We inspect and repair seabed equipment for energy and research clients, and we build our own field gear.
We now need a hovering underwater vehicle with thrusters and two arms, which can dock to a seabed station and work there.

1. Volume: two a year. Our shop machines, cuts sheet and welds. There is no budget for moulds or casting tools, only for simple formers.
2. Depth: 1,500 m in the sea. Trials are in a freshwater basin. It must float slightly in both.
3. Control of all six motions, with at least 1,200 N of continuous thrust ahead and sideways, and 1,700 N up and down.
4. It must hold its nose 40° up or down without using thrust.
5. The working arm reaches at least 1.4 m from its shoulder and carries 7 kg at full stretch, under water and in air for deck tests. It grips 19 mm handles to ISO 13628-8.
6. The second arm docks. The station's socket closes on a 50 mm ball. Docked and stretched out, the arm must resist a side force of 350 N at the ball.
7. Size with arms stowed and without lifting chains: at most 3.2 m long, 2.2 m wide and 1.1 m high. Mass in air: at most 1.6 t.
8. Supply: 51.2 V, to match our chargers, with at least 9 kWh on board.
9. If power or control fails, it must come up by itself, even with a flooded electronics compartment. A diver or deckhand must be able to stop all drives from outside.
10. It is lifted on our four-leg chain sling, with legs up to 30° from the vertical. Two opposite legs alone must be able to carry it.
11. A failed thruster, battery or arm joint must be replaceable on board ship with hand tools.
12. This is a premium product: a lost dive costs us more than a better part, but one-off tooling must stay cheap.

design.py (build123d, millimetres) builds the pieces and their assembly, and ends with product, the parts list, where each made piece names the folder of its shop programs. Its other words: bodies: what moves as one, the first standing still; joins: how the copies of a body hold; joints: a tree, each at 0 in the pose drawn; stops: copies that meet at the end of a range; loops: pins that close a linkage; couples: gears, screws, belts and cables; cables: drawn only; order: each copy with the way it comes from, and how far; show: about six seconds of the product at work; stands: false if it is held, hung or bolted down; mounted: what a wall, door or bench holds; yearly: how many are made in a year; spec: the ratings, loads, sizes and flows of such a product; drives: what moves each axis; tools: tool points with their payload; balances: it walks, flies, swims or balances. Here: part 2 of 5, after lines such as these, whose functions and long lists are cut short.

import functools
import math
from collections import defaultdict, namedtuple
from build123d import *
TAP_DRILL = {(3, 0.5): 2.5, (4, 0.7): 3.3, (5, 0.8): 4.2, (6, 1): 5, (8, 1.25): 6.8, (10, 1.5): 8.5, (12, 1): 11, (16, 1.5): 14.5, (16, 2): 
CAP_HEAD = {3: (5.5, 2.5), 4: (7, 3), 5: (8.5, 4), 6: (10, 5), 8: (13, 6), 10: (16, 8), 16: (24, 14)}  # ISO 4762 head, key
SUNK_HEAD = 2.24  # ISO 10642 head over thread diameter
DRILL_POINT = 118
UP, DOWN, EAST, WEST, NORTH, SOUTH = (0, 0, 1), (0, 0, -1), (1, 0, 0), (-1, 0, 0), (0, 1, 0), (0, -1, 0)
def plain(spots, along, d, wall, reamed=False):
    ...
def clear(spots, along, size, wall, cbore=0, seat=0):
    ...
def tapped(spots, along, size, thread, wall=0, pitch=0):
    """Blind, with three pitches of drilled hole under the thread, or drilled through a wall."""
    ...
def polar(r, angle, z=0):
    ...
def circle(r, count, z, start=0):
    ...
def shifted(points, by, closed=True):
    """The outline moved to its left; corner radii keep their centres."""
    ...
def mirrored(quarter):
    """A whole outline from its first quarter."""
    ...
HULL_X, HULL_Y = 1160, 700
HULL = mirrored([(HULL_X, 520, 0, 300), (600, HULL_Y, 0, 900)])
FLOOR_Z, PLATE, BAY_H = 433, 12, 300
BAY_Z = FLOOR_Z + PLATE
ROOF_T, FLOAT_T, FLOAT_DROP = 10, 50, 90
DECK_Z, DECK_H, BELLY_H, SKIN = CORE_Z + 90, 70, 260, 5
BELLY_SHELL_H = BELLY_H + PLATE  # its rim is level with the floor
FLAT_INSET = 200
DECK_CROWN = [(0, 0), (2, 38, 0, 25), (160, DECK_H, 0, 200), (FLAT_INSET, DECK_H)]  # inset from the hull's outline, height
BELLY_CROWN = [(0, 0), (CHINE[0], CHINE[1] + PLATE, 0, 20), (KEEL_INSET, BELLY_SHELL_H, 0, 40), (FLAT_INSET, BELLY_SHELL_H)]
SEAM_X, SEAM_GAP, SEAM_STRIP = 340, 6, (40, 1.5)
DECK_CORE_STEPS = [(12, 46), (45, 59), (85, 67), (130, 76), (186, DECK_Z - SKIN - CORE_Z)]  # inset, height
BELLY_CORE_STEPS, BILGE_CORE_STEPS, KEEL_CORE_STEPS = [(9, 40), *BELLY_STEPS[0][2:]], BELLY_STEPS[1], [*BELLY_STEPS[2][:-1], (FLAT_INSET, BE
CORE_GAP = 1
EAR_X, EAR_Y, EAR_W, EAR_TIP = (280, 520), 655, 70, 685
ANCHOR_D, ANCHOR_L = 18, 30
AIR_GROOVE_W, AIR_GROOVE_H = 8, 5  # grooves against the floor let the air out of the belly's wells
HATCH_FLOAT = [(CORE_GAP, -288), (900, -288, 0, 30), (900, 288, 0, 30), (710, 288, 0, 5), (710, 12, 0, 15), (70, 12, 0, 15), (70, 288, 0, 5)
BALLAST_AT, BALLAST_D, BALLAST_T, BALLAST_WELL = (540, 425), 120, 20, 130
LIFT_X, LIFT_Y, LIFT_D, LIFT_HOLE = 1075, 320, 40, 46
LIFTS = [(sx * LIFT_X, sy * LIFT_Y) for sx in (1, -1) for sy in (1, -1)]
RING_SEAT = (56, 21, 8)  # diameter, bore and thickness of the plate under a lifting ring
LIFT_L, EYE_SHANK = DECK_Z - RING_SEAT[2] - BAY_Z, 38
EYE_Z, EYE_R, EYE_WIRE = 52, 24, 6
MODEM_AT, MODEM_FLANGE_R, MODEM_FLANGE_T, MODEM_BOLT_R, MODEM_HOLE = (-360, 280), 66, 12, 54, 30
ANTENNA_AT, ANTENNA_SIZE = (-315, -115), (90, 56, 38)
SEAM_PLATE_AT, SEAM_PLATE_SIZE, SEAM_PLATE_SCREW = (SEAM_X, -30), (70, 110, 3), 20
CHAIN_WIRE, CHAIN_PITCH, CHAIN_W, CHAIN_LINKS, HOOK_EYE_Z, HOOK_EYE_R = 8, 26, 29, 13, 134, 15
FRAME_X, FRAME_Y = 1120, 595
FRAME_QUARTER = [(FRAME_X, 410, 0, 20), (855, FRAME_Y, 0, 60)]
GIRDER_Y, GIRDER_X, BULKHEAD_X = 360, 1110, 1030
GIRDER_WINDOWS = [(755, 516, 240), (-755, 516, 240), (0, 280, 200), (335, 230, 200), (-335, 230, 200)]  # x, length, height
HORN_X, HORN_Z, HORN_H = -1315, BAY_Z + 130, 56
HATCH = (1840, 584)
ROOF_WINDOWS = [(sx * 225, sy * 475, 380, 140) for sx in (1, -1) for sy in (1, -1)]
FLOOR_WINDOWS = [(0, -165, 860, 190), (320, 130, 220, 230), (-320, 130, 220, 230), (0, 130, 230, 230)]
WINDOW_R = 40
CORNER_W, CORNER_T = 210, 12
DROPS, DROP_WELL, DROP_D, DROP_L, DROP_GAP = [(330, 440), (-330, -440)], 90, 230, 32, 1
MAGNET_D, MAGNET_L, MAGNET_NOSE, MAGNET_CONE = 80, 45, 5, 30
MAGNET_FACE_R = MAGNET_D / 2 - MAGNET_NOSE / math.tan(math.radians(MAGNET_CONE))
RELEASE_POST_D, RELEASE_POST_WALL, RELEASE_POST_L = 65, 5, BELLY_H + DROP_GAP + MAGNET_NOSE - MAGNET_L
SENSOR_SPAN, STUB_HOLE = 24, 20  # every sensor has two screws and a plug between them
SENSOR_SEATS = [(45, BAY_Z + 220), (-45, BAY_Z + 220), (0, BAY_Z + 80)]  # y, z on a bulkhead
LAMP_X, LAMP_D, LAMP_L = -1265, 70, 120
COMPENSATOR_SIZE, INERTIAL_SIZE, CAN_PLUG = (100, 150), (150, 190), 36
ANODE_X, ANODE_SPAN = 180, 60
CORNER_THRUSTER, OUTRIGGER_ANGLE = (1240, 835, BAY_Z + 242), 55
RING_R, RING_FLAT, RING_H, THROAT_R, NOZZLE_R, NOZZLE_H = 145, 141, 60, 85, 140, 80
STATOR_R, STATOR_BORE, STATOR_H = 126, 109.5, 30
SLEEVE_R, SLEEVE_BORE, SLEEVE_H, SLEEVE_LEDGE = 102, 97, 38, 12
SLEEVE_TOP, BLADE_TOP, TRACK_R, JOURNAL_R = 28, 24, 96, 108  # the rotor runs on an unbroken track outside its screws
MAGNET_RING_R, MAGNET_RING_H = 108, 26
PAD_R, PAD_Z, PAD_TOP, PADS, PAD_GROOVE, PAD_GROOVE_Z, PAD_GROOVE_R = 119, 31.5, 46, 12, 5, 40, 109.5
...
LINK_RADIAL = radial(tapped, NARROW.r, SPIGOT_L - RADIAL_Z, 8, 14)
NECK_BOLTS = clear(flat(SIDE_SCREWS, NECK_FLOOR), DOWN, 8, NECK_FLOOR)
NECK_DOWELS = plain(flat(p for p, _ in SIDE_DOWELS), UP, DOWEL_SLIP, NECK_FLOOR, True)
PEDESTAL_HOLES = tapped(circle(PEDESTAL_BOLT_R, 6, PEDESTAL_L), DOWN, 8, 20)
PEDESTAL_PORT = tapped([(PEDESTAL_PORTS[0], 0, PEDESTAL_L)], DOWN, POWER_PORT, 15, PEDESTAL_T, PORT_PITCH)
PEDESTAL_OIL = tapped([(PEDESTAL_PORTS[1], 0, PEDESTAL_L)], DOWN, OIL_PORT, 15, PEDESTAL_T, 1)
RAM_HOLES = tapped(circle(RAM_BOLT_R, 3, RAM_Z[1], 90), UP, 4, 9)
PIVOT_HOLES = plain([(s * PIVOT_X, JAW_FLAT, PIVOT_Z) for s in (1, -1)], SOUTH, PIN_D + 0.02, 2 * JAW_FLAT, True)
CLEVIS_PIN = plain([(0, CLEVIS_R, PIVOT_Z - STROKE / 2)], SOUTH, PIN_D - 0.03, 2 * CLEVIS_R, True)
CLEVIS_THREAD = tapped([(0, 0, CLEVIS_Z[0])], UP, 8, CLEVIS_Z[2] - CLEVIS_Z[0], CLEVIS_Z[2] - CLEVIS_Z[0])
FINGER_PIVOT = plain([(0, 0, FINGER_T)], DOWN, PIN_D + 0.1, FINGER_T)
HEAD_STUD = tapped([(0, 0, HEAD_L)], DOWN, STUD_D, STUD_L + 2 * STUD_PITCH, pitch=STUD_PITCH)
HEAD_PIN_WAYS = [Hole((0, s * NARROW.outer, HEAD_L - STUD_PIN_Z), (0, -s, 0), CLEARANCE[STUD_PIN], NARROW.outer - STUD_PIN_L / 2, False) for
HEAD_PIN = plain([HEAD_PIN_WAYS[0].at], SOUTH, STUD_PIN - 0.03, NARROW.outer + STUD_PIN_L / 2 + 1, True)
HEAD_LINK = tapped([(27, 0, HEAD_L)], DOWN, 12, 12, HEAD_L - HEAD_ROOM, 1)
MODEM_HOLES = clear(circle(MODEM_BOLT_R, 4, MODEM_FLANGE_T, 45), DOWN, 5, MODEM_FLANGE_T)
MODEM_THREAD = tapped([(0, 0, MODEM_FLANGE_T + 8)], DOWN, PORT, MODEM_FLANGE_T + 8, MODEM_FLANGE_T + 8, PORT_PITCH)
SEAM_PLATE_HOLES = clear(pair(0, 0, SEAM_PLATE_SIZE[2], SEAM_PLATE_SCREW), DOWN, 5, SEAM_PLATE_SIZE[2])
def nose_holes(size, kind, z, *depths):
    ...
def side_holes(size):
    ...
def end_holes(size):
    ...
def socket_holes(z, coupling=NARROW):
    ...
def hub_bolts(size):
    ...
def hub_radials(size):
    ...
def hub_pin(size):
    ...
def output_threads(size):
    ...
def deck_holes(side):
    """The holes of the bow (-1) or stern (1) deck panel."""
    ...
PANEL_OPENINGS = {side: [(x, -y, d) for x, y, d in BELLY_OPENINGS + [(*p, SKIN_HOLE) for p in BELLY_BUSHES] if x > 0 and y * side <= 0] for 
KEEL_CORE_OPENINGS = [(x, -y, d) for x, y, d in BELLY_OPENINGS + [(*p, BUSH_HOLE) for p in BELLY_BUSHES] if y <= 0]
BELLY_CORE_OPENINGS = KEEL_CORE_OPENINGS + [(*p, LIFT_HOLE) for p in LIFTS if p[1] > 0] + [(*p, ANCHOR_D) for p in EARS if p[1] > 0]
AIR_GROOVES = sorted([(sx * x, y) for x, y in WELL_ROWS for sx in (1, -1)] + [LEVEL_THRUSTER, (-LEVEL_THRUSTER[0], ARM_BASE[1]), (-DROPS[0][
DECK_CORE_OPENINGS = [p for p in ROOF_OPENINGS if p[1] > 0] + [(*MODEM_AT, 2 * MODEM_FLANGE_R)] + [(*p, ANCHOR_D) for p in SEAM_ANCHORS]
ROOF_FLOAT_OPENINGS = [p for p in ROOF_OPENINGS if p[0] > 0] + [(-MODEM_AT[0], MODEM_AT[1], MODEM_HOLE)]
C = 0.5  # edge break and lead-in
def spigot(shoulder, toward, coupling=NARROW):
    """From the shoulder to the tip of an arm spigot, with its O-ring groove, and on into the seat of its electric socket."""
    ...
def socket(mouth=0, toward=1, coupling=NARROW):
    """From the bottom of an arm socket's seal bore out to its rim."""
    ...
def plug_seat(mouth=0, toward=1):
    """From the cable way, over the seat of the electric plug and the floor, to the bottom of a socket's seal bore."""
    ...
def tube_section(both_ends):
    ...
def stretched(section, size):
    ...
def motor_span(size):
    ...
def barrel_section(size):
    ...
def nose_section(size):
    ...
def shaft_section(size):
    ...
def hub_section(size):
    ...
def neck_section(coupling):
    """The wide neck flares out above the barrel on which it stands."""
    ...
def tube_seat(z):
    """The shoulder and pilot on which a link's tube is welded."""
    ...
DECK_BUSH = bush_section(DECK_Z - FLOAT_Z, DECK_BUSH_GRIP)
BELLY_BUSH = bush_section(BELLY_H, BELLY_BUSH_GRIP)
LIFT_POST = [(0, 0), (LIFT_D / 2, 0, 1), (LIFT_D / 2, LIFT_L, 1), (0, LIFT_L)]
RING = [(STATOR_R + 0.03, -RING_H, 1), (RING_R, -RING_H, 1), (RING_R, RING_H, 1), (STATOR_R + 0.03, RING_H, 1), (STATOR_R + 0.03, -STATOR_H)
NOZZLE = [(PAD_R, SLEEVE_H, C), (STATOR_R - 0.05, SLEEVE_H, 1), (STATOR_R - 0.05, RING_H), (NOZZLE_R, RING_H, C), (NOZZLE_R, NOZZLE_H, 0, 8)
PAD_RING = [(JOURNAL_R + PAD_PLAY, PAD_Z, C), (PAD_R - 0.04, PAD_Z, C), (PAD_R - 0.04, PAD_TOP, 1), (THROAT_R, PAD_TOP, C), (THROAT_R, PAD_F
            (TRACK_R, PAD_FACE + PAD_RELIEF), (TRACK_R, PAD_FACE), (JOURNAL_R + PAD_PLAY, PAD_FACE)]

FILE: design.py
ROTOR_SLEEVE = [(THROAT_R, -SLEEVE_H, C), (JOURNAL_R, -SLEEVE_H, C), (JOURNAL_R, -MAGNET_RING_H, C), (SLEEVE_R, -MAGNET_RING_H), (SLEEVE_R, SLEEVE_TOP, 1),
                (SLEEVE_BORE, SLEEVE_TOP, C), (SLEEVE_BORE, BLADE_FOOT), (THROAT_R, BLADE_FOOT, C)]
ROTOR_RING = [(THROAT_R, BLADE_TOP, C), (SLEEVE_BORE - 0.03, BLADE_TOP, C), (SLEEVE_BORE - 0.03, SLEEVE_TOP), (JOURNAL_R, SLEEVE_TOP, C), (JOURNAL_R, SLEEVE_H, C), (THROAT_R, SLEEVE_H, C)]
BACKING_RING = [(BACKING_BORE, -BACKING_L / 2, 1), (BACKING_R + 0.03, -BACKING_L / 2, 1), (BACKING_R + 0.03, BACKING_L / 2, 1), (BACKING_BORE, BACKING_L / 2, 1)]
CAP_RIM = [(SEAL_BORE - 0.05, -CAP_SPIGOT, 1.5),
           *[p for z in reversed(CAP_SEALS_Z) for p in ((SEAL_BORE - 0.05, z - CAP_GROOVE_W / 2), (CAP_GROOVE_R, z - CAP_GROOVE_W / 2), (CAP_GROOVE_R, z + CAP_GROOVE_W / 2), (SEAL_BORE - 0.05, z + CAP_GROOVE_W / 2))],
           (SEAL_BORE - 0.05, 0), (TUBE_R, 0, C), (TUBE_R, CAP_T, 1.5)]
END_CAP = [(0, -CAP_DISH), (CAP_DISH_R, -CAP_DISH, 0, 3), (CAP_DISH_R, -CAP_SPIGOT, 1), *CAP_RIM, (CAP_DISH_R, CAP_T), (CAP_CROWN_R, CAP_T + CAP_CROWN), (0, CAP_T + CAP_CROWN)]
CONNECTOR_CAP = [(0, -CAP_SPIGOT), *CAP_RIM, (0, CAP_T)]
BEARING_PLATE = [(17, PLATE_Z[0], C), (PLATE_R + 0.035, PLATE_Z[0], C), (PLATE_R + 0.035, PLATE_Z[1], C), (BEARING_SEAT + 0.01, PLATE_Z[1], C),
                 (BEARING_SEAT + 0.01, BEARING_Z[1] - 0.3), (17, BEARING_Z[1] - 0.3, 0.3)]  # the press closes the seat to H7, in which the rear bearing floats
END_SHIELD = [(BEARING_SEAT + 0.01, BEARING_Z[0], C), (SHIELD_R + 0.035, BEARING_Z[0], C), (SHIELD_R + 0.035, WALL_Z, C), (17, WALL_Z, C),
              (17, BEARING_Z[0] + BEARING_W, 0.3), (BEARING_SEAT + 0.01, BEARING_Z[0] + BEARING_W)]  # the front bearing is bonded in against its shoulder
CONDUIT = [(CONDUIT_BORE, BOARD_Z[0] - 6, C), (CONDUIT_R - 0.02, BOARD_Z[0] - 6, C), (CONDUIT_R - 0.02, BOARD_Z[0] - 1), (CONDUIT_D / 2, BOARD_Z[0] - 1), (CONDUIT_D / 2, OUTPUT_Z - 4),
           (CONDUIT_R - 0.02, OUTPUT_Z - 4), (CONDUIT_R - 0.02, NOSE_Z, C), (CONDUIT_BORE, NOSE_Z, C)]
COVER = [(r, z - BARREL_L, *edge) for r, z, *edge in [
    (0, -COVER_T), (BARREL_R, -COVER_T, 0, 3), (BARREL_R, 0, C), (CHAMBER_R - 0.03, 0), (CHAMBER_R - 0.03, COVER_GROOVE[0]), (CHAMBER_R - GROOVE_DEPTH, COVER_GROOVE[0]),
    (CHAMBER_R - GROOVE_DEPTH, COVER_GROOVE[1]), (CHAMBER_R - 0.03, COVER_GROOVE[1]), (CHAMBER_R - 0.03, 10, 1), (32.5, 10, C), (32.5, -5), (0, -5)]]
LINK_SPIGOT = [*reversed(spigot(SPIGOT_L, -1)), *tube_seat(SPIGOT_L + LINK_COLLAR), (24, SPIGOT_L), (WAY_R, SPIGOT_L, 1)]
LINK_SOCKET = [*plug_seat(), *socket(), *tube_seat(SOCKET_L + LINK_COLLAR), (24, ARM_PLUG_BACK + 3), (WAY_R, ARM_PLUG_BACK + 3, 1)]
PEDESTAL = [*socket(coupling=WIDE), (WIDE.outer, PEDESTAL_L, 1), (0, PEDESTAL_L), (0, PEDESTAL_L - PEDESTAL_T), (PEDESTAL_BORE, PEDESTAL_L - PEDESTAL_T), (PEDESTAL_BORE, PEDESTAL_ROOM),
            (WIDE.r - 2, PEDESTAL_ROOM), (WIDE.r - 2, SOCKET_L)]
GRIPPER_BODY = [*socket(), (NARROW.outer, GRIPPER_L, 3), (CLEVIS_R + 0.05, GRIPPER_L, 1), (CLEVIS_R + 0.05, RAM_Z[2] + 1), (RAM_R + 0.03, RAM_Z[2] + 1), (RAM_R + 0.03, RAM_Z[1], 1),
                (31, RAM_Z[1]), (31, SOCKET_L, C)]
CLEVIS = [(0, CLEVIS_Z[0]), (CLEVIS_R, CLEVIS_Z[0], 1), (CLEVIS_R, CLEVIS_Z[1], 1), (0, CLEVIS_Z[1])]
DOCKING_HEAD = [*socket()[1:], (NARROW.outer, HEAD_L, 0, 3), (0, HEAD_L), (0, HEAD_ROOM), (NARROW.r - SEAL_STEP, HEAD_ROOM)]
MODEM_FLANGE = [(0, 0), (MODEM_FLANGE_R, 0, C), (MODEM_FLANGE_R, MODEM_FLANGE_T, 2), (44, MODEM_FLANGE_T), (42, MODEM_FLANGE_T + 8, 1), (0, MODEM_FLANGE_T + 8)]
DROP_WEIGHT = [(0, -DROP_L), (DROP_D / 2, -DROP_L, 0, 10), (DROP_D / 2, 0, 2), (MAGNET_D / 2 + C, 0), (MAGNET_FACE_R + C, -MAGNET_NOSE), (0, -MAGNET_NOSE)]

# ---------------------------------------------------------------- flat outlines
EAR_ROW = [p for x in reversed(EAR_X) for p in ((x + EAR_W / 2, FRAME_Y, 0, 10), (x + EAR_W / 2, EAR_TIP, 0, 30), (x - EAR_W / 2, EAR_TIP, 0, 30), (x - EAR_W / 2, FRAME_Y, 0, 10))]
GIRDER = [(-GIRDER_X, 0), (GIRDER_X, 0), (GIRDER_X, BAY_H), (-GIRDER_X, BAY_H), (-GIRDER_X, HORN_Z - BAY_Z + HORN_H, 0, 20), (HORN_X, HORN_Z - BAY_Z + HORN_H / 2, 0, 20),
          (HORN_X, HORN_Z - BAY_Z - HORN_H / 2, 0, 20), (-GIRDER_X, HORN_Z - BAY_Z - HORN_H, 0, 20)]
SADDLE = [(-SADDLE_FOOT, BAY_Z - TUBE_Z), (SADDLE_FOOT, BAY_Z - TUBE_Z), (SADDLE_W, -70, 0, 20), (SADDLE_W, SADDLE_TOP, 0, 2), (-SADDLE_W, SADDLE_TOP, 0, 2), (-SADDLE_W, -70, 0, 20)]
TRAY_BLANK = [(0, -TRAY_NECK / 2), (TRAY_NECK_L - 15, -TRAY_NECK / 2, 0, 8), (TRAY_NECK_L + 10, -TRAY_W / 2, 0, 8), (TRAY_L - 25, -TRAY_W / 2, 0, 5), (TRAY_L - 25, -TRAY_NECK / 2, 0, 5), (TRAY_L, -TRAY_NECK / 2)]
NOTCHES = sorted([(y, VEE_DEPTH) for y in VEES] + [(y, TOOTH_DEPTH) for y in TEETH], reverse=True)
FINGER = [(-42, 1, 0, 9), (-37, -25, 0, 9), (13, -11, 0, 10), (22, 50, 0, 30), (-12, 112, 0, 4), (-PIVOT_X, 112, 0, 1),
          *[p for y, depth in NOTCHES for p in ((-PIVOT_X, y + depth), (depth - PIVOT_X, y, 0, 1), (-PIVOT_X, y - depth))], (-PIVOT_X, 29, 0, 2), (-9, 10, 0, 5)]
HOOK = [(-62, -20, 0, 48), (50, -20, 0, 40), (46, 70, 0, 40), (16, 118), (-26, 118, 0, 10), (-58, 50, 0, 60)]
HOOK_THROAT = [(-30, 0, 0, 26), (36, 0, 0, 28), (35, 66, 0, 30), (8, 102, 0, 5), (-28, 44, 0, 30)]
FINGER_SLOT = (26, 29.5, PIN_D + 0.3)  # from, to, width along the lever


# ================================================================ modelling helpers
def segments(points):
    """Lines (start, end) and arcs (start, end, centre) round an outline."""
    knots = []
    for k, p in enumerate(points):
        here = Vector(p[:2])
        back, on = ((Vector(q[:2]) - here).normalized() for q in (points[k - 1], points[(k + 1) % len(points)]))
        half = math.acos(max(-1, min(1, back.dot(on)))) / 2
        leg = p[3] / math.tan(half) if len(p) > 3 else p[2] if len(p) > 2 else 0
        knots.append((here + back * leg, here + on * leg, *([here + (back + on).normalized() * (p[3] / math.sin(half))] if len(p) > 3 else [])))
    runs = [run for k, knot in enumerate(knots) for run in (knot, (knot[1], knots[(k + 1) % len(knots)][0]))]
    return [run for run in runs if (run[0] - run[1]).length > 1e-6]


def outline(points, plane=Plane.XY):
    edges = []
    for a, b, *centre in segments(points):
        middle = centre and centre[0] + ((a + b) / 2 - centre[0]).normalized() * (a - centre[0]).length
        edges.append(Edge.make_three_point_arc(a, middle, b) if centre else Edge.make_line(a, b))
    return plane.location * Face(Wire(edges))


def turn(section, mode=Mode.ADD):
    revolve(outline(section, Plane.XZ), Axis.Z, mode=mode)


def ring(inner, outer, low, high, edge=0.0):
    """The section of a plain ring."""
    points = [(inner, low), (outer, low), (outer, high), (inner, high)]
    return [(*p, edge) if edge and p[0] else p for p in points]


def drill(holes):
    """Drills, taps, counterbores and countersinks; threads stay plain at their major diameter."""
    cutters = []
    for h in holes:
        r, core = h.d / 2, (TAP_DRILL[h.d, h.pitch] if h.pitch else h.d) / 2
        above = 0 if h.csk else -1.5
        mouth = [(h.cbore / 2, above), (h.cbore / 2, h.seat), (r, h.seat)] if h.cbore else [(h.csk / 2, 0), (r, h.csk / 2 - r)] if h.csk else [(r, above)]
        shank = [(r, h.thread), (core, h.thread), (core, h.deep)] if 0 < h.thread < h.deep else [(r, h.deep)]
        point = 0 if h.through else core / math.tan(math.radians(DRILL_POINT / 2))
        cutter = Solid.revolve(outline([(0, above), *mouth, *shank, (0, h.deep + point)], Plane.XZ), 360, Axis.Z)
        cutters.append(cutter.moved(Plane(h.at, z_dir=h.along).location))
    add(cutters, mode=Mode.SUBTRACT)


def openings(rounds, height):
    with Locations([(0, 0, -1)]):
        add([Solid.make_cylinder(d / 2, height + 2, Plane((x, y, 0))) for x, y, d in rounds], mode=Mode.SUBTRACT)


def turned(section, holes=()):
    with BuildPart() as piece:
        turn(section)
        if holes:
            drill(holes)
    return piece.part


def plate(width, height, thickness, holes=(), window=None):
    with BuildPart() as piece:
        with BuildSketch():
            Rectangle(width, height)
            if window:
                RectangleRounded(*window, 15, mode=Mode.SUBTRACT)
        extrude(amount=thickness)
        if holes:
            drill(holes)
    return piece.part


def crowned(crown):
    """The solid under a shell: its edge section swept round the hull, and the flat middle."""
    low, high = crown[0][1], crown[-1][1]
    path = outline(HULL).outer_wire()
    start = path.position_at(0)
    inward = Vector(UP).cross(path.tangent_at(0))
    inward = inward if inward.dot(start) < 0 else -inward
    with BuildPart() as solid:
        sweep(outline([*crown, (FLAT_INSET, low)], Plane(start, inward, inward.cross(Vector(UP)))), path)
        extrude(outline(shifted(HULL, FLAT_INSET), Plane.XY.offset(low)), high - low, UP)
    return solid.part


def room(crown, below):
    """The inside of a shell, carried on below its rim."""
    inside = shifted(crown, -SKIN, closed=False)
    (u0, z0), (u1, z1) = inside[0][:2], inside[1][:2]
    return crowned([(u0 - (u1 - u0) * (z0 + below) / (z1 - z0), -below), *inside[1:]])


@functools.cache
def shell(deck):
    crown = DECK_CROWN if deck else BELLY_CROWN
    return crowned(crown) - room(crown, 1)


def half_hull(inset):
    """The hull's outline on one side of the keel line, moved inward."""
    points = shifted(HULL, inset)[:4]
    return [(points[0][0], CORE_GAP), *points, (points[-1][0], CORE_GAP)]


def core(steps, rounds):
    with BuildPart() as piece:
        for inset, height in steps:
            extrude(outline(half_hull(inset)), height, UP)
        openings(rounds, steps[-1][1])
    return piece.part


# ================================================================ frame
def make_floor_plate():
    with BuildPart() as piece:
        with BuildSketch():
            add(outline(mirrored(FRAME_QUARTER + EAR_ROW)))
            for x, y, length, width in FLOOR_WINDOWS:
                with Locations((x, y)):
                    RectangleRounded(length, width, WINDOW_R, mode=Mode.SUBTRACT)
            with Locations(WELLS + DROPS):
                Circle(STUB_HOLE / 2, mode=Mode.SUBTRACT)
            with Locations(ARM_BASES):
                Circle(36, mode=Mode.SUBTRACT)
        extrude(amount=PLATE)
        drill(FLOOR_HOLES)
    return piece.part


def make_roof_plate():
    with BuildPart() as piece:
        with BuildSketch():
            add(outline(mirrored(FRAME_QUARTER)))
            for x, y, length, width in [(0, 0, *HATCH), *ROOF_WINDOWS]:
                with Locations((x, y)):
                    RectangleRounded(length, width, WINDOW_R, mode=Mode.SUBTRACT)
            with Locations(LIFTS):
                Circle(LIFT_D / 2 + 0.5, mode=Mode.SUBTRACT)
        extrude(amount=ROOF_T)
        drill(ROOF_HOLES)
    return piece.part


def make_girder():
    with BuildPart() as piece:
        with BuildSketch():
            add(outline(GIRDER))
            for x, length, height in GIRDER_WINDOWS:
                with Locations((x, BAY_H / 2)):
                    RectangleRounded(length, height, WINDOW_R, mode=Mode.SUBTRACT)
        extrude(amount=PLATE)
        drill(GIRDER_LAMP + GIRDER_ANODE)
    return piece.part


def make_bulkhead():
    with BuildPart() as piece:
        with BuildSketch():
            Rectangle(2 * GIRDER_Y - PLATE, BAY_H, align=(Align.CENTER, Align.MIN))
            with Locations([(s * 210, BAY_H / 2) for s in (1, -1)]):
                RectangleRounded(230, 240, WINDOW_R, mode=Mode.SUBTRACT)
            with Locations([(y, z - BAY_Z) for y, z in SENSOR_SEATS]):
                Circle(STUB_HOLE / 2, mode=Mode.SUBTRACT)
        extrude(amount=PLATE)
        drill([h for holes in BULKHEAD_HOLES for h in holes])
    return piece.part


def make_corner_post():
    with BuildPart() as piece:
        with BuildSketch():
            Rectangle(CORNER_W, BAY_H, align=(Align.CENTER, Align.MIN))
            with Locations((0, CORNER_THRUSTER[2] - BAY_Z)):
                RectangleRounded(*ROOT_WINDOW, 15, mode=Mode.SUBTRACT)
            with Locations((0, 85)):
                RectangleRounded(140, 100, 30, mode=Mode.SUBTRACT)
        extrude(amount=CORNER_T)
        drill(CORNER_HOLES)
    return piece.part


def make_lifting_post():
    return turned(LIFT_POST, LIFT_HOLES + LIFT_DOWELS)


def make_ring_seat():
    d, bore, thickness = RING_SEAT
    return turned(ring(bore / 2, d / 2, 0, thickness))


def make_release_post():
    return turned(ring(RELEASE_POST_D / 2 - RELEASE_POST_WALL, RELEASE_POST_D / 2, 0, RELEASE_POST_L), RELEASE_DRAIN)


def make_outrigger_cheek():
    with BuildPart() as piece:
        extrude(outline([(-OUTRIGGER_L, -OUTRIGGER_H / 2), (-CHEEK_TIP, -OUTRIGGER_H / 2, 0, 10), (-CHEEK_TIP, OUTRIGGER_H / 2, 0, 10), (-OUTRIGGER_L, OUTRIGGER_H / 2)]), CHEEK_T, UP)
    return piece.part


def make_outrigger_skin():
    with BuildPart() as piece:
        with BuildSketch():
            with Locations((-OUTRIGGER_L, 0)):
                Rectangle(OUTRIGGER_L - CHEEK_TIP - 4, OUTRIGGER_W - 2 * CHEEK_T, align=(Align.MIN, Align.CENTER))
            Circle(RING_R + 1, mode=Mode.SUBTRACT)
        extrude(amount=OUTRIGGER_SKIN)
    return piece.part


def make_root_plate():
    return plate(OUTRIGGER_W - 2 * CHEEK_T, OUTRIGGER_INNER_H, ROOT_T, ROOT_HOLES, ROOT_WINDOW)


def make_tip_plate():
    with BuildPart() as piece:
        extrude(outline(mirrored([(OUTRIGGER_W / 2 - CHEEK_T, OUTRIGGER_INNER_H / 2, TIP_SNIPE)])), TIP_T, UP)
        drill(TIP_HOLES)
    return piece.part


# ================================================================ shells
def deck_panel(side):
    with BuildPart() as piece:
        add(shell(True))
        split(bisect_by=Plane((SEAM_X + side * SEAM_GAP / 2, 0, 0), z_dir=(side, 0, 0)))
        drill(deck_holes(side))
    return piece.part


def make_bow_deck():
    return deck_panel(-1)


def make_stern_deck():
    return deck_panel(1)


def belly_panel(side):
    """A quarter of the belly, upside down."""
    with BuildPart() as piece:
        add(shell(False))
        split(bisect_by=Plane.YZ.offset(SEAM_GAP / 2))
        split(bisect_by=Plane((0, side * SEAM_GAP / 2, 0), z_dir=(0, side, 0)))
        openings(PANEL_OPENINGS[side], BELLY_SHELL_H)
    return piece.part


def make_arm_panel():
    """The quarter under which a stowed forearm lies."""
    return belly_panel(1)


def make_release_panel():
    """The quarter with the wells of a release magnet and a pedestal."""
    return belly_panel(-1)


def make_deck_core():
    return core(DECK_CORE_STEPS, DECK_CORE_OPENINGS)


def make_roof_float():
    with BuildPart() as piece:
        extrude(outline(mirrored(FRAME_QUARTER)), FLOAT_T, UP)
        split(bisect_by=Plane.YZ.offset(CORE_GAP))
        openings(ROOF_FLOAT_OPENINGS, FLOAT_T)
    return piece.part


def make_hatch_float():
    """It hangs in the roof's hatch, over the trim drive and round the electronics."""
    with BuildPart() as piece:
        extrude(outline(HATCH_FLOAT), FLOAT_DROP, UP)
    return piece.part


def make_ballast_disc():
    return turned(ring(0, BALLAST_D / 2, 0, BALLAST_T), BALLAST_HOLE)


def make_belly_core():
    with BuildPart() as piece:
        add(core(BELLY_CORE_STEPS, BELLY_CORE_OPENINGS))
        with BuildSketch():
            for x, y in AIR_GROOVES:
                with Locations((x, y)):
                    Rectangle(AIR_GROOVE_W, HULL_Y - y, align=(Align.CENTER, Align.MIN))
        extrude(amount=AIR_GROOVE_H, mode=Mode.SUBTRACT)
    return piece.part


def make_bilge_core():
    return core(BILGE_CORE_STEPS, KEEL_CORE_OPENINGS)


def make_keel_core():
    return core(KEEL_CORE_STEPS, KEEL_CORE_OPENINGS)


def make_deck_bush():
    return turned(DECK_BUSH)


def make_belly_bush():
    return turned(BELLY_BUSH)


def make_modem_flange():
    return turned(MODEM_FLANGE, MODEM_HOLES + MODEM_THREAD)


def make_seam_plate():
    with BuildPart() as piece:
        with BuildSketch():
            SlotOverall(SEAM_PLATE_SIZE[1], SEAM_PLATE_SIZE[0], rotation=90)
            SlotOverall(70, 14, rotation=90, mode=Mode.SUBTRACT)
        extrude(amount=SEAM_PLATE_SIZE[2])
        drill(SEAM_PLATE_HOLES)
    return piece.part


def make_drop_weight():
    return turned(DROP_WEIGHT)


# ================================================================ thruster
def make_thruster_housing():
    with BuildPart() as piece:
        turn(RING)
        split(bisect_by=Plane.YZ.offset(-RING_FLAT))
        drill(RING_ENDS[1] + RING_ENDS[-1] + RING_FOOT + RING_BOX + RING_LEAD)
    return piece.part


def make_nozzle():
    return turned(NOZZLE, NOZZLE_HOLES + PAD_THREADS)


def make_pad_ring():
    """Water-lubricated bearing: the grooves leave twelve pads on its bore and on its thrust face, where each rises from its grooves."""
    run_out = 2 * polar((TRACK_R + JOURNAL_R) / 2, RAMP_ANGLE)[1]
    with BuildPart() as wedge:
        extrude(outline([(-run_out, PAD_FACE - RAMP_DEPTH), (run_out, PAD_FACE - RAMP_DEPTH), (0, PAD_FACE + RAMP_DEPTH)], Plane.YZ.offset(THROAT_R)), PAD_R - THROAT_R, EAST)
        Cylinder(JOURNAL_R, 2 * PAD_TOP, mode=Mode.INTERSECT)
    with BuildPart() as piece:
        turn(PAD_RING)
        with BuildSketch(Plane.XY.offset(PAD_GROOVE_Z)):
            with PolarLocations((THROAT_R - 5 + PAD_GROOVE_R) / 2, PADS):
                SlotCenterToCenter(PAD_GROOVE_R - THROAT_R + 5, PAD_GROOVE)
        extrude(amount=-PAD_GROOVE_Z, mode=Mode.SUBTRACT)
        with PolarLocations(0, PADS):
            add(wedge.part, mode=Mode.SUBTRACT)
        drill(PAD_HOLES)
    return piece.part


def make_rotor_sleeve():
    return turned(ROTOR_SLEEVE, SLEEVE_HOLES)


def make_rotor_ring():
    """It shuts the blades in, and is the rotor's upper running face."""
    return turned(ROTOR_RING, ROTOR_RING_HOLES)


def blade_section(r, chord, thickness):
    """A lens with a narrow land at each edge, set at the pitch angle."""
    c, land = chord / 2, 0.6
    edges = [Edge.make_three_point_arc((c, land), (0, thickness / 2), (-c, land)), Edge.make_line((-c, land), (-c, -land)),
             Edge.make_three_point_arc((-c, -land), (0, -thickness / 2), (c, -land)), Edge.make_line((c, -land), (c, land))]
    return Plane.YZ.offset(r).location * Rot(0, 0, math.degrees(math.atan(BLADE_PITCH / (2 * math.pi * r)))) * Face(Wire(edges))


def make_blade():
    """A symmetrical blade of constant pitch on its fifth of the rotor's liner."""
    sector = 360 / BLADES - 0.4
    with BuildPart() as piece:
        loft([blade_section(*row) for row in BLADE_ROWS])
        revolve(Rot(0, 0, -sector / 2) * outline(ring(THROAT_R, SLEEVE_BORE - 0.25, BLADE_FOOT, BLADE_TOP, C), Plane.XZ), Axis.Z, sector)
        drill(BLADE_HOLE)
    return piece.part


def make_terminal_box():
    with BuildPart() as piece:
        with BuildSketch():
            add(outline([(100, BOX_END), (BOX_FACE, BOX_END, 0, 5), (BOX_FACE, BOX_EDGE, 0, 2), (100, BOX_EDGE)]))
            Circle(RING_R + 0.1, mode=Mode.SUBTRACT)
        extrude(amount=BOX_H, both=True)
        with Locations((BOX_FACE - 4, BOX_END + 20, 0)):
            Box(40, 36, 56, align=(Align.MAX, Align.MIN, Align.CENTER), mode=Mode.SUBTRACT)  # potting room for the stator's leads
        drill(BOX_HOLES + BOX_PORT)
    return piece.part


# ================================================================ pressure housings
def make_battery_tube():
    return turned(tube_section(False), TUBE_ENDS[1])


def make_backing_ring():
    return turned(BACKING_RING)


def make_electronics_tube():
    return turned(tube_section(True), TUBE_ENDS[1] + TUBE_ENDS[-1])


def make_end_cap():
    return turned(END_CAP, CAP_BOLTS + CAP_JACKS + CAP_VENT)

def make_connector_cap():
    return turned(CONNECTOR_CAP, CAP_BOLTS + CAP_JACKS + CAP_PORTS + CAP_TRAY)


def make_saddle():
    with BuildPart() as piece:
        with BuildSketch():
            add(outline(SADDLE))
            Circle(TUBE_R, mode=Mode.SUBTRACT)
        extrude(amount=SADDLE_T)
        drill(SADDLE_FEET + SADDLE_TOPS)
    return piece.part


def make_strap():
    foot, outer = SADDLE_TOP + STRAP_GAP, STRAP_BORE + STRAP_T
    under = [(SADDLE_W, foot), (STRAP_BORE, foot, 0, STRAP_R + STRAP_T), (STRAP_BORE, STRAP_BORE, 0, STRAP_BORE)]
    over = [(outer, outer, 0, outer), (outer, foot + STRAP_T, 0, STRAP_R), (SADDLE_W, foot + STRAP_T)]
    left = [(-p[0], *p[1:]) for p in (*reversed(under), *reversed(over))]
    with BuildPart() as piece:
        extrude(outline(under + left + over), SADDLE_T, UP)
        drill(STRAP_HOLES)
    return piece.part


def make_tray():
    outer = TRAY_R + TRAY_T
    section = [(0, TRAY_LIP), (0, 0, 0, outer), (TRAY_L, 0, 0, outer), (TRAY_L, TRAY_LIP), (TRAY_L - TRAY_T, TRAY_LIP), (TRAY_L - TRAY_T, TRAY_T, 0, TRAY_R), (TRAY_T, TRAY_T, 0, TRAY_R), (TRAY_T, TRAY_LIP)]
    with BuildPart() as piece:
        extrude(outline(section, Plane.XZ), TRAY_W, both=True)
        extrude(outline(TRAY_BLANK + [(p[0], -p[1], *p[2:]) for p in reversed(TRAY_BLANK)]), TRAY_LIP, UP, mode=Mode.INTERSECT)
        openings([(GROMMET_X, 0, GROMMET_HOLE)], TRAY_T)
        drill(TRAY_FRONT + TRAY_BACK + TRAY_STANDOFFS + TRAY_SCREWS)
    return piece.part


def make_tray_disc():
    with BuildPart() as piece:
        with BuildSketch():
            Circle(TUBE_BORE - 0.5)
            for at, d in ((FAN_AT, FAN_HOLE), (RETURN_AT, RETURN_HOLE)):
                with Locations(at):
                    Circle(d / 2, mode=Mode.SUBTRACT)
        extrude(amount=DISC_T)
        drill(DISC_HOLES)
    return piece.part


def make_cell_pad():
    with BuildPart() as piece:
        with BuildSketch():
            Circle(CELL_R)
            Circle(CAP_DISH_R - 5, mode=Mode.SUBTRACT)
            Rectangle(PROBE_SIZE[0] + 10, TUBE_R, align=(Align.CENTER, Align.MAX), mode=Mode.SUBTRACT)  # room for the leak probe
        extrude(amount=PAD_T)
    return piece.part


def make_safety_board():
    with BuildPart() as piece:
        with BuildSketch():
            Rectangle(*BOARD_SIZE[:2])
            with Locations(BOARD_HOLES):
                Circle(1.6, mode=Mode.SUBTRACT)
        extrude(amount=BOARD_SIZE[2])
    return piece.part


# ================================================================ trim drive
def make_trim_stand():
    with BuildPart() as piece:
        extrude(outline([(-TRIM_W / 2, BAY_Z - TRIM_Z), (TRIM_W / 2, BAY_Z - TRIM_Z), (TRIM_W / 2, STAND_TOP, 0, 30), (-TRIM_W / 2, STAND_TOP, 0, 30)]), TRIM_T, UP)
        drill(STAND_RODS + STAND_MOTOR + STAND_FEET + STAND_BORES)
    return piece.part


def trim_slab(nut_hole, rod_hole, holes):
    with BuildPart() as piece:
        with BuildSketch():
            RectangleRounded(TRIM_W, TRIM_H, 15)
            Circle(nut_hole / 2, mode=Mode.SUBTRACT)
            with Locations(pair(0, 0, 0, ROD_Y)):
                Circle(rod_hole / 2, mode=Mode.SUBTRACT)
        extrude(amount=TRIM_T)
        drill(holes)
    return piece.part


def make_trim_plate():
    return trim_slab(NUT_D + 5, ROD_D + 5, TIE_HOLES)


def make_trim_slider():
    return trim_slab(NUT_SEAT, SLIDER_BORE, SLIDER_HOLES)


def make_guide_rod():
    return turned(ring(0, ROD_D / 2, -STAND_X, STAND_X), ROD_HOLES)


# ================================================================ arms
def joint_housing(size):
    with BuildPart() as piece:
        turn(barrel_section(size))
        with Locations((BARREL_FLAT, 0, FLAT_Z)):
            Box(BARREL_R, 2 * BARREL_R, BARREL_L + size.stretch + size.tail, align=(Align.MIN, Align.CENTER, Align.MAX), mode=Mode.SUBTRACT)
        r, width, depth = FACE_GROOVE
        with BuildSketch(Plane((BARREL_FLAT, 0, SIDE_Z - size.stretch), z_dir=EAST)):
            Circle(r + width / 2)
            Circle(r - width / 2, mode=Mode.SUBTRACT)
        extrude(amount=-depth, mode=Mode.SUBTRACT)
        drill(end_holes(size) + side_holes(size))
    return piece.part


def make_large_housing():
    return joint_housing(LARGE)


def make_small_housing():
    return joint_housing(SMALL)


def make_large_nose():
    return turned(nose_section(LARGE), nose_holes(LARGE, clear, NOSE_FLANGE, NOSE_FLANGE - GEAR_FLANGE))


def make_small_nose():
    return turned(nose_section(SMALL), nose_holes(SMALL, clear, NOSE_FLANGE, NOSE_FLANGE - GEAR_FLANGE))


def shaft_flats(size):
    return [(SHAFT_TAIL[0] - size.stretch - size.tail, SHAFT_TAIL[1] - size.stretch), (WAVE_Z, WAVE_Z + size.wave_w)]


def rotor_shaft(size):
    with BuildPart() as piece:
        turn(shaft_section(size))
        for low, high in shaft_flats(size):
            with Locations((SHAFT_FLAT, 0, low)):
                Box(SHAFT_END_R, 2 * SHAFT_END_R, high - low, align=(Align.MIN, Align.CENTER, Align.MIN), mode=Mode.SUBTRACT)
    return piece.part


def make_large_rotor_shaft():
    return rotor_shaft(LARGE)


def make_small_rotor_shaft():
    return rotor_shaft(SMALL)


def make_bearing_plate():
    return turned(BEARING_PLATE, STACK_HOLES + PHASE_WAY)


def make_end_shield():
    return turned(END_SHIELD)


def joint_hub(size):
    return turned(hub_section(size), hub_bolts(size) + hub_radials(size) + hub_pin(size))


def make_output_hub():
    return joint_hub(SMALL)


def make_large_hub():
    return joint_hub(LARGE)


def make_large_cable_tube():
    return turned(stretched(CONDUIT, LARGE))


def make_small_cable_tube():
    return turned(CONDUIT)


def make_joint_cover():
    return turned(COVER, COVER_HOLES)


def joint_neck(coupling):
    return turned(neck_section(coupling), NECK_BOLTS + NECK_DOWELS + socket_holes(NECK_L - RADIAL_Z, coupling))


def make_neck():
    return joint_neck(NARROW)


def make_wide_neck():
    return joint_neck(WIDE)


def link_tube(name):
    return turned(ring(LINK_BORE, LINK_R, 0, LINKS[name]))


def make_work_upper_tube():
    return link_tube("Work upper tube")


def make_work_fore_tube():
    return link_tube("Work fore tube")


def make_dock_upper_tube():
    return link_tube("Dock upper tube")


def make_dock_fore_tube():
    return link_tube("Dock fore tube")


def make_link_spigot():
    return turned(LINK_SPIGOT, LINK_RADIAL)


def make_link_socket():
    return turned(LINK_SOCKET, socket_holes(RADIAL_Z))


def make_pedestal():
    return turned(PEDESTAL, PEDESTAL_HOLES + PEDESTAL_PORT + PEDESTAL_OIL + socket_holes(RADIAL_Z, WIDE))


def make_gripper_body():
    with BuildPart() as piece:
        turn(GRIPPER_BODY)
        with Locations((0, 0, JAW_SLOT_Z)):
            Box(3 * NARROW.outer, 3 * FINGER_T + JAW_PLAY, GRIPPER_L, align=(Align.CENTER, Align.CENTER, Align.MIN), mode=Mode.SUBTRACT)
        with Locations([(0, s * (JAW_FLAT + NARROW.outer / 2), JAW_SLOT_Z) for s in (1, -1)]):
            Box(3 * NARROW.outer, NARROW.outer, GRIPPER_L, align=(Align.CENTER, Align.CENTER, Align.MIN), mode=Mode.SUBTRACT)
        drill(socket_holes(RADIAL_Z) + RAM_HOLES + PIVOT_HOLES)
    return piece.part


def make_clevis():
    with BuildPart() as piece:
        turn(CLEVIS)
        with Locations((0, 0, CLEVIS_Z[2])):
            Box(3 * CLEVIS_R, 3 * FINGER_T + JAW_PLAY, GRIPPER_L, align=(Align.CENTER, Align.CENTER, Align.MIN), mode=Mode.SUBTRACT)
        drill(CLEVIS_PIN + CLEVIS_THREAD)
    return piece.part


def make_finger():
    near, far, width = FINGER_SLOT
    lever = math.degrees(math.atan2(-STROKE / 2, -PIVOT_X))
    with BuildPart() as piece:
        with BuildSketch():
            add(outline(FINGER))
            with Locations(polar((near + far) / 2, lever)):
                SlotCenterToCenter(far - near, width, rotation=lever, mode=Mode.SUBTRACT)
        extrude(amount=FINGER_T)
        drill(FINGER_PIVOT)
    return piece.part


def make_docking_head():
    return turned(DOCKING_HEAD, socket_holes(RADIAL_Z) + HEAD_STUD + HEAD_LINK + HEAD_PIN_WAYS + HEAD_PIN)


# ================================================================ bought parts
def hexagon(across, low, high, mode=Mode.ADD):
    extrude(outline([polar(across / math.sqrt(3), 60 * k)[:2] for k in range(6)], Plane.XY.offset(low)), high - low, UP, mode=mode)


def make_screw(size, length, sunk_head=False):
    r, tip = size / 2, min(0.12 * size, 0.6)
    head, key = CAP_HEAD[size]
    with BuildPart() as piece:
        if sunk_head:
            turn([(0, -length), (r, -length, tip), (r, r - SUNK_HEAD * r), (SUNK_HEAD * r, 0), (0, 0)])
            hexagon(key - 1, -0.4 * size, 0, Mode.SUBTRACT)
        else:
            turn([(0, -length), (r, -length, tip), (r, 0), (head / 2, 0), (head / 2, size, size / 10), (0, size)])
            hexagon(key, 0.45 * size, size, Mode.SUBTRACT)
    return piece.part


def make_unit_screw():
    with BuildPart() as piece:
        turn(ring(0, UNIT_WASHER_D / 2, 0, UNIT_WASHER_T))
        with Locations((0, 0, UNIT_WASHER_T)):
            add(make_screw(4, UNIT_SCREW_L))
    return piece.part


def make_lock_nut(size, across, height, overall):
    with BuildPart() as piece:
        hexagon(across, 0, height)
        turn([(0, height), (0.47 * across, height), (0.4 * across, overall), (0, overall)])
        Cylinder(size / 2, 3 * overall, mode=Mode.SUBTRACT)
    return piece.part


def make_diamond_pin():
    """Its shank is round; its head, from z = 0, is relieved to two lands that look along y."""
    r, land = DOWEL_D / 2, PIN_LAND / 2
    edge = math.sqrt(r ** 2 - land ** 2)
    with BuildPart() as piece:
        turn(ring(0, r, 0, DOWEL_L, 1))
        with BuildSketch():
            with PolarLocations(0, 2):
                add(outline([(PIN_WAIST / 2, 0), (land, -edge), (DOWEL_D, -edge), (DOWEL_D, edge), (land, edge)]))
        extrude(amount=DOWEL_L / 2, mode=Mode.SUBTRACT)
    return piece.part


def make_o_ring(bore, cord):
    with BuildPart() as piece:
        Torus((bore + cord) / 2, cord / 2)
    return piece.part


def port_fitting(size, body):
    """A threaded stub under a hexagon that carries the face O-ring."""
    turn([(0, -PLUG_THREAD), (size / 2, -PLUG_THREAD, 1), (size / 2, 0), (size / 2 + 1, 0), *body])
    hexagon(size + 6, 0, 8)


def make_connector(size):
    """Bulkhead socket with its mated plug and locking sleeve."""
    r = size / 2
    with BuildPart() as piece:
        port_fitting(size, [(r + 1, 12), (r + 4, 12, 1), (r + 4, 36, 1), (r + 1.5, 36), (r, PLUG_L), (0, PLUG_L)])
    return piece.part


def make_battery_connector():
    """Its elbow plug points along x."""
    r, top = BATTERY_PORT / 2 + 1, ELBOW_Z + BATTERY_PORT / 2 + 2
    with BuildPart() as piece:
        port_fitting(BATTERY_PORT, [(r, top, 4), (0, top)])
        with Locations(Pos(0, 0, ELBOW_Z) * Rot(0, 90, 0)):
            Cylinder(r - 2, ELBOW_L, align=(Align.CENTER, Align.CENTER, Align.MIN))
    return piece.part


def make_vent_plug():
    with BuildPart() as piece:
        port_fitting(BATTERY_PORT, [(BATTERY_PORT / 2 + 1, 12, 2), (0, 12)])
    return piece.part


def make_hose_nipple():
    with BuildPart() as piece:
        port_fitting(OIL_PORT, [(OIL_PORT / 2 + 1, NIPPLE_L, 1), (0, NIPPLE_L)])
        Cylinder(2.5, 3 * NIPPLE_L, mode=Mode.SUBTRACT)
    return piece.part


def make_clip(d):
    """Bond-on pad with a tie round the cable, which runs along x."""
    axis = CLIP_FOOT + d / 2
    with BuildPart() as piece:
        with BuildSketch():
            RectangleRounded(CLIP_PAD, CLIP_PAD, 4)
        extrude(amount=2.5)
        Box(8, d, axis, align=(Align.CENTER, Align.CENTER, Align.MIN))
        with Locations(Pos(0, 0, axis) * Rot(0, 90, 0)):
            Cylinder(d / 2 + 1.5, 5)
            Cylinder(d / 2 + 0.05, 10, mode=Mode.SUBTRACT)
    return piece.part


def make_grommet():
    r = GROMMET_HOLE / 2
    return turned([(r - 3, -2, C), (r - 0.5, -2), (r + 0.8, 0), (r, 0), (r, TRAY_T), (r + 3, TRAY_T), (r + 3, TRAY_T + 2, C), (r - 3, TRAY_T + 2, C)])


def make_strap_liner():
    with BuildPart() as piece:
        revolve(outline(ring(STRAP_BORE - LINER_T, STRAP_BORE, 0, SADDLE_T), Plane.XZ), Axis.Z, 180)
    return piece.part


def make_penetrator():
    with BuildPart() as piece:
        port_fitting(PORT, [(PORT / 2 + 1, 14), (7, GLAND_L), (0, GLAND_L)])
        Cylinder(POWER_D / 2 + 0.1, 3 * GLAND_L, mode=Mode.SUBTRACT)
    return piece.part


def make_stator():
    return turned(ring(STATOR_BORE, STATOR_R, -STATOR_H, STATOR_H, 1))


def make_magnet_ring():
    return turned(ring(SLEEVE_R + 0.03, MAGNET_RING_R, -MAGNET_RING_H, MAGNET_RING_H, C))


SENSOR_THREADS = tapped(pair(0, 0), UP, 6, 12)
STANDING_THREADS = tapped(pair(0, 0), UP, 8, 17)


def sensor_plug():
    turn(ring(0, 8, -30, 0, 1))
    drill(SENSOR_THREADS)


def make_sensor(d, length, window=0):
    """A can with its seat at z = 0, a plug behind and a sunk window in front."""
    front = [(window / 2, length), (window / 2 - 2, length - 3), (0, length - 3)] if window else [(0, length)]
    with BuildPart() as piece:
        turn([(0, 0), (d / 2, 0, 1), (d / 2, length, min(3, d / 25)), *front])
        sensor_plug()
    return piece.part


def make_release_magnet():
    with BuildPart() as piece:
        turn([(0, 0), (MAGNET_D / 2, 0, 1), (MAGNET_D / 2, MAGNET_L - MAGNET_NOSE), (MAGNET_FACE_R, MAGNET_L), (0, MAGNET_L)])
        sensor_plug()
    return piece.part


def make_doppler_log():
    face = BELLY_H - SKIN
    with BuildPart() as piece:
        turn([(0, 0), (70, 0, 2), (70, face - 55), (86, face - 45), (86, face - 20), (30, face), (0, face)])
        for k in range(4):
            with Locations(Rot(0, 0, 45 + 90 * k) * Pos(56, 0, face - 12) * Rot(0, 20, 0)):
                Cylinder(25, 12)
        sensor_plug()
    return piece.part


def make_sonar():
    with BuildPart() as piece:
        extrude(outline([(-65, 0, 0, 4), (65, 0, 0, 4), (65, 85, 0, 15), (0, 105, 0, 120), (-65, 85, 0, 15)], Plane.YZ), 36, both=True)
        sensor_plug()
    return piece.part


LAMP_THREADS = tapped([(s * SENSOR_SPAN, 0, 0) for s in (1, -1)], UP, 6, 12)


def make_lamp():
    with BuildPart() as piece:
        Box(70, 30, 14, align=(Align.CENTER, Align.CENTER, Align.MIN))
        section = [(0, -LAMP_L / 2 - 20), (8, -LAMP_L / 2 - 20), (8, -LAMP_L / 2), (26, -LAMP_L / 2, 3), (28, 20), (LAMP_D / 2, 32), (LAMP_D / 2, LAMP_L / 2, 2), (28, LAMP_L / 2), (26, LAMP_L / 2 - 4), (0, LAMP_L / 2 - 4)]
        revolve(outline([(-z, r + LAMP_D / 2 + 2, *edge) for r, z, *edge in section], Plane.XZ), Axis((0, 0, LAMP_D / 2 + 2), EAST))
        drill(LAMP_THREADS)
    return piece.part


def make_standing_can(d, height):
    """Its plug or nipple points along y."""
    with BuildPart() as piece:
        turn([(0, 0), (d / 2, 0, 1), (d / 2, 22, 1), (d / 2 - 4, 22), (d / 2 - 4, height - 18), (d / 2, height - 18, 1), (d / 2, height, 3), (0, height)])
        with Locations(Pos(0, 0, height - CAN_PLUG) * Rot(-90, 0, 0)):
            Cylinder(9, d / 2 + CAN_PLUG / 2, align=(Align.CENTER, Align.CENTER, Align.MIN))
        drill(STANDING_THREADS)
    return piece.part


ANODE_HOLES = clear([(0, s * ANODE_SPAN, 15) for s in (1, -1)], DOWN, 8, 15)


ANCHOR_THREADS = {size: tapped([(0, 0, 0)], UP, size, 20) for size in (5, 8)}


def make_anchor(size):
    return turned(ring(0, ANCHOR_D / 2 - 0.05, 0, ANCHOR_L, C), ANCHOR_THREADS[size])


def make_anode():
    with BuildPart() as piece:
        with BuildSketch():
            SlotOverall(170, 44, rotation=90)
        extrude(amount=15)
        drill(ANODE_HOLES)
    return piece.part


def make_modem():
    """Transducer in its guard of six bars."""
    with BuildPart() as piece:
        turn([(0, -20), (PORT / 2, -20, 1), (PORT / 2, 0), (39, 0), (39, 12, 2), (27, 12), (27, 68, 0, 8), (0, 68)])
        with Locations(circle(35, 6, 10)):
            Cylinder(2, 64, align=(Align.CENTER, Align.CENTER, Align.MIN))
        turn(ring(32, 38, 72, 77, 1))
    return piece.part


def make_antenna():
    with BuildPart() as piece:
        Box(*ANTENNA_SIZE, align=(Align.CENTER, Align.CENTER, Align.MIN))
        fillet(piece.edges().group_by(Axis.Z)[1:][0] + piece.edges().group_by(Axis.Z)[-1], 9)
        with Locations(Pos(25, -ANTENNA_SIZE[1] / 2, 13) * Rot(90, 0, 0)):
            Cylinder(6, 24)
    return piece.part


def make_seam_strip(side):
    """It covers the deck's seam from the seam plate down over the port (-1) or starboard (1) edge."""
    width, thickness = SEAM_STRIP
    under = [*DECK_CROWN[:-1], (HULL_Y - side * SEAM_PLATE_AT[1] - SEAM_PLATE_SIZE[1] / 2 - 1, DECK_H)]
    section = [(side * (HULL_Y - inset), *rest) for inset, *rest in under + shifted(under, thickness, closed=False)[::-1]]
    with BuildPart() as piece:
        extrude(outline(section, Plane.YZ.offset(SEAM_X)), width / 2, both=True)
    return piece.part


def make_deck_post():
    return turned([(0, 0), (14, 0), (14, 3, 1), (4, 3), (4, 38, 1), (0, 38)])


def make_lifting_ring():
    """M20 swivel ring: shank, swivel body with its cross barrel, and the ring."""
    with BuildPart() as piece:
        turn([(0, -EYE_SHANK), (10, -EYE_SHANK, 1), (10, 0), (27, 0), (27, 8, 2), (16, 8), (16, 22), (0, 22)])
        with Locations(Pos(0, 0, 20) * Rot(0, 90, 0)):
            Cylinder(12, 62)
        with Locations(Pos(0, 0, EYE_Z) * Rot(0, 90, 0)):
            Torus(EYE_R, EYE_WIRE)
    return piece.part


def chain_link(pitch, width):
    r = (width - CHAIN_WIRE) / 2
    path = outline(mirrored([((pitch + CHAIN_WIRE) / 2, r, 0, r)])).outer_wire()
    return Solid.sweep(Face(Wire.make_circle(CHAIN_WIRE / 2, Plane(path.position_at(0), UP, path.tangent_at(0)))), path)


def make_chain_leg():
    """Self-locking hook and short-link chain; the origin is where the hook bears in the ring."""
    with BuildPart() as piece:
        extrude(outline(HOOK, Plane.XZ), 8, both=True)
        extrude(outline(HOOK_THROAT, Plane.XZ), 9, both=True, mode=Mode.SUBTRACT)
        revolve(outline(ring(HOOK_EYE_Z + HOOK_EYE_R, HOOK_EYE_Z + HOOK_EYE_R + 12, -5.5, 5.5, 3), Plane((0, 0, 0), UP, EAST)), Axis((0, 0, HOOK_EYE_Z), NORTH))
        foot = HOOK_EYE_Z + HOOK_EYE_R
        for k, pitch in enumerate([58] + [CHAIN_PITCH] * CHAIN_LINKS):
            add(Solid.make_box(2, 2, 4, Plane((-1, -1, foot - 2.15))))  # where two links bear on each other
            add(chain_link(pitch, CHAIN_W + (9 if k == 0 else 0)).moved(Plane((0, 0, foot - 0.3 + pitch / 2), UP, NORTH if k % 2 else EAST).location))
            foot += pitch - 0.3
    return piece.part


def make_cells():
    return turned(ring(CELL_DUCT, CELL_R, 0, CELL_L, 2))


def make_manager():
    """A collar on each face centres it in the duct of a cell block."""
    with BuildPart() as piece:
        turn(ring(0, MANAGER_R, 0, MANAGER_L, 2))
        turn(ring(CELL_DUCT - 3, CELL_DUCT - 0.2, -MANAGER_COLLAR, MANAGER_L + MANAGER_COLLAR, 1))
    return piece.part


def make_unit(name):
    length, width, height = UNITS[name]
    with BuildPart() as piece:
        Box(length + 2 * UNIT_EAR, width, UNIT_FOOT, align=(Align.CENTER, Align.CENTER, Align.MIN))
        Box(length, width, height, align=(Align.CENTER, Align.CENTER, Align.MIN))
        drill(clear(unit_ears(name), DOWN, 4, UNIT_FOOT))
    return piece.part


def make_thruster_drive():
    """One gland takes the supply and CAN, the other the motor's cable."""
    (length, width, height), (gland, aside, z) = POD_SIZE, POD_GLAND
    with BuildPart() as piece:
        Box(length, width, height, align=(Align.CENTER, Align.CENTER, Align.MIN))
        fillet(piece.edges().filter_by(Axis.X).group_by(Axis.Z)[-1], 4)
        Box(length + 2 * POD_EAR, width, POD_FOOT, align=(Align.CENTER, Align.CENTER, Align.MIN))
        with Locations([Pos(length / 2, s * aside, z) * Rot(0, 90, 0) for s in (1, -1)]):
            Cylinder(9, gland, align=(Align.CENTER, Align.CENTER, Align.MIN))
        drill(POD_HOLES)
    return piece.part


def make_fan():
    """It drives the housing's air past the units on the tray and along the water-cooled wall."""
    with BuildPart() as piece:
        with BuildSketch(Plane((*FAN_AT, DISC_T))):
            RectangleRounded(*FAN_SIZE[:2], 4)
            Circle(FAN_HOLE / 2, mode=Mode.SUBTRACT)
            Circle(13)
            with PolarLocations(20, 7):
                Rectangle(18, 5)
        extrude(amount=FAN_SIZE[2])
        drill(FAN_HOLES)
    return piece.part


def make_leak_probe():
    return plate(*PROBE_SIZE)


TRIM_MOTOR_THREADS = tapped(circle(MOTOR_BOLT_R, 4, 0, 45), UP, 6, 12)
NUT_HOLES = clear([(0, s * NUT_BOLT, 12) for s in (1, -1)], DOWN, 6, 12)


def drive_flat(low, high):
    """The flat that carries the lead screw's torque."""
    return Solid.make_box(10, 20, high - low, Plane((JOURNAL_D / 2 - 2, -10, low)))


def make_lead_screw():
    r, j, end = SCREW_D / 2, JOURNAL_D / 2 - 0.03, STAND_X + TRIM_T
    with BuildPart() as piece:
        turn([(0, -end), (j, -end, 1), (j, -SCREW_SHOULDER), (r, -SCREW_SHOULDER, 1), (r, SCREW_SHOULDER, 1), (j, SCREW_SHOULDER), (j, end + 24, 1), (0, end + 24)])
        add(drive_flat(end - END_PLAY, end + 30), mode=Mode.SUBTRACT)
    return piece.part


def make_lead_nut():
    return turned([(SCREW_D / 2 + 0.05, -30), (NUT_D / 2, -30, 1), (NUT_D / 2, 0), (36, 0), (36, 12, 1), (SCREW_D / 2 + 0.05, 12)], NUT_HOLES)


def make_journal_bush():
    return turned([(JOURNAL_D / 2, -THRUST_T), (15, -THRUST_T), (15, 0), (11.04, 0), (11.04, TRIM_T - 1, C), (JOURNAL_D / 2, TRIM_T - 1)])  # trapped by the screw's shoulder


def make_trim_motor():
    """Its case holds the hollow output both ways."""
    return turned([(11, 0), (42, 0, 1), (42, 150, 3), (9, 150), (9, 170, 1), (0, 170), (0, 30), (14.05, 30), (14.05, 1.4), (11, 1.4)], TRIM_MOTOR_THREADS)


def make_trim_motor_output():
    with BuildPart() as piece:
        turn(ring(0, 14, 1.5, 29.9))
        add(Solid.make_cylinder(JOURNAL_D / 2, 26) - drive_flat(-1, 30), mode=Mode.SUBTRACT)
    return piece.part


def make_stop_collar():
    with BuildPart() as piece:
        turn(ring(ROD_D / 2, COLLAR_D / 2, 0, COLLAR_W, C))
        Box(COLLAR_D, 1.5, 3 * COLLAR_W, align=(Align.MIN, Align.CENTER, Align.CENTER), mode=Mode.SUBTRACT)
    return piece.part


def make_probe(low, high):
    """An M12x1 barrel with a hexagon behind its seat."""
    with BuildPart() as piece:
        turn(ring(0, 6, low, high, C))
        hexagon(17, 0, 5)
    return piece.part


def make_joint_stator(size):
    return turned(ring(size.stator.bore, size.stator.r, *motor_span(size), C))


def make_joint_magnets(size):
    return turned(ring(MOTOR_SHAFT_R, size.stator.bore - AIR_GAP, *motor_span(size), 0.3))


def raceway(size, r):
    """The groove of a gear's crossed roller bearing, from its front."""
    front, depth = GEAR_FRONT + size.rise, size.barrel_r - size.gear_r - 2
    return [(r, front), (r, front - 2), (r + depth, front - 2 - depth), (r, front - 2 - 2 * depth)]


def make_gear_case(size):
    section = [(size.gear_r, -GEAR_PILOT), (size.pilot_r - 0.02, -GEAR_PILOT, 1), (size.pilot_r - 0.02, 0), (size.r - 0.5, 0), (size.r - 0.5, GEAR_FLANGE), (size.barrel_r, GEAR_FLANGE),
               (size.barrel_r, GEAR_FRONT + size.rise, 1), *raceway(size, size.gear_r)]
    return turned(section, nose_holes(size, clear, GEAR_FLANGE, GEAR_FLANGE))


def make_gear_output(size):
    """Flexspline cup and the inner race of the crossed roller bearing."""
    r, boss, face, threads = size.gear_r - 0.05, size.out.land_r - 1, OUTPUT_Z + size.rise, output_threads(size)
    section = [(r - 0.8, WAVE_Z), (r, WAVE_Z), *reversed(raceway(size, r)), (boss, GEAR_FRONT + size.rise), (boss, face), (OUTPUT_BORE, face, C), (OUTPUT_BORE, face - threads[0].deep), (r - 0.8, face - threads[0].deep)]
    return turned(section, threads + plain([h.at for h in hub_pin(size)], DOWN, DOWEL_SLIP, threads[0].deep))


def flatted_ring(r, low, high):
    """A ring whose bore has the flat of the rotor shaft."""
    with BuildPart() as piece:
        turn(ring(SHAFT_END_R, r, low, high, 0.3))
        with Locations((SHAFT_FLAT + 0.03, 0, low + C)):
            Box(1.5, 10, high - low - 2 * C, align=(Align.MIN, Align.CENTER, Align.MIN))
    return piece.part


def make_wave_generator(size):
    return flatted_ring(size.gear_r - 0.9, WAVE_Z, WAVE_Z + size.wave_w)
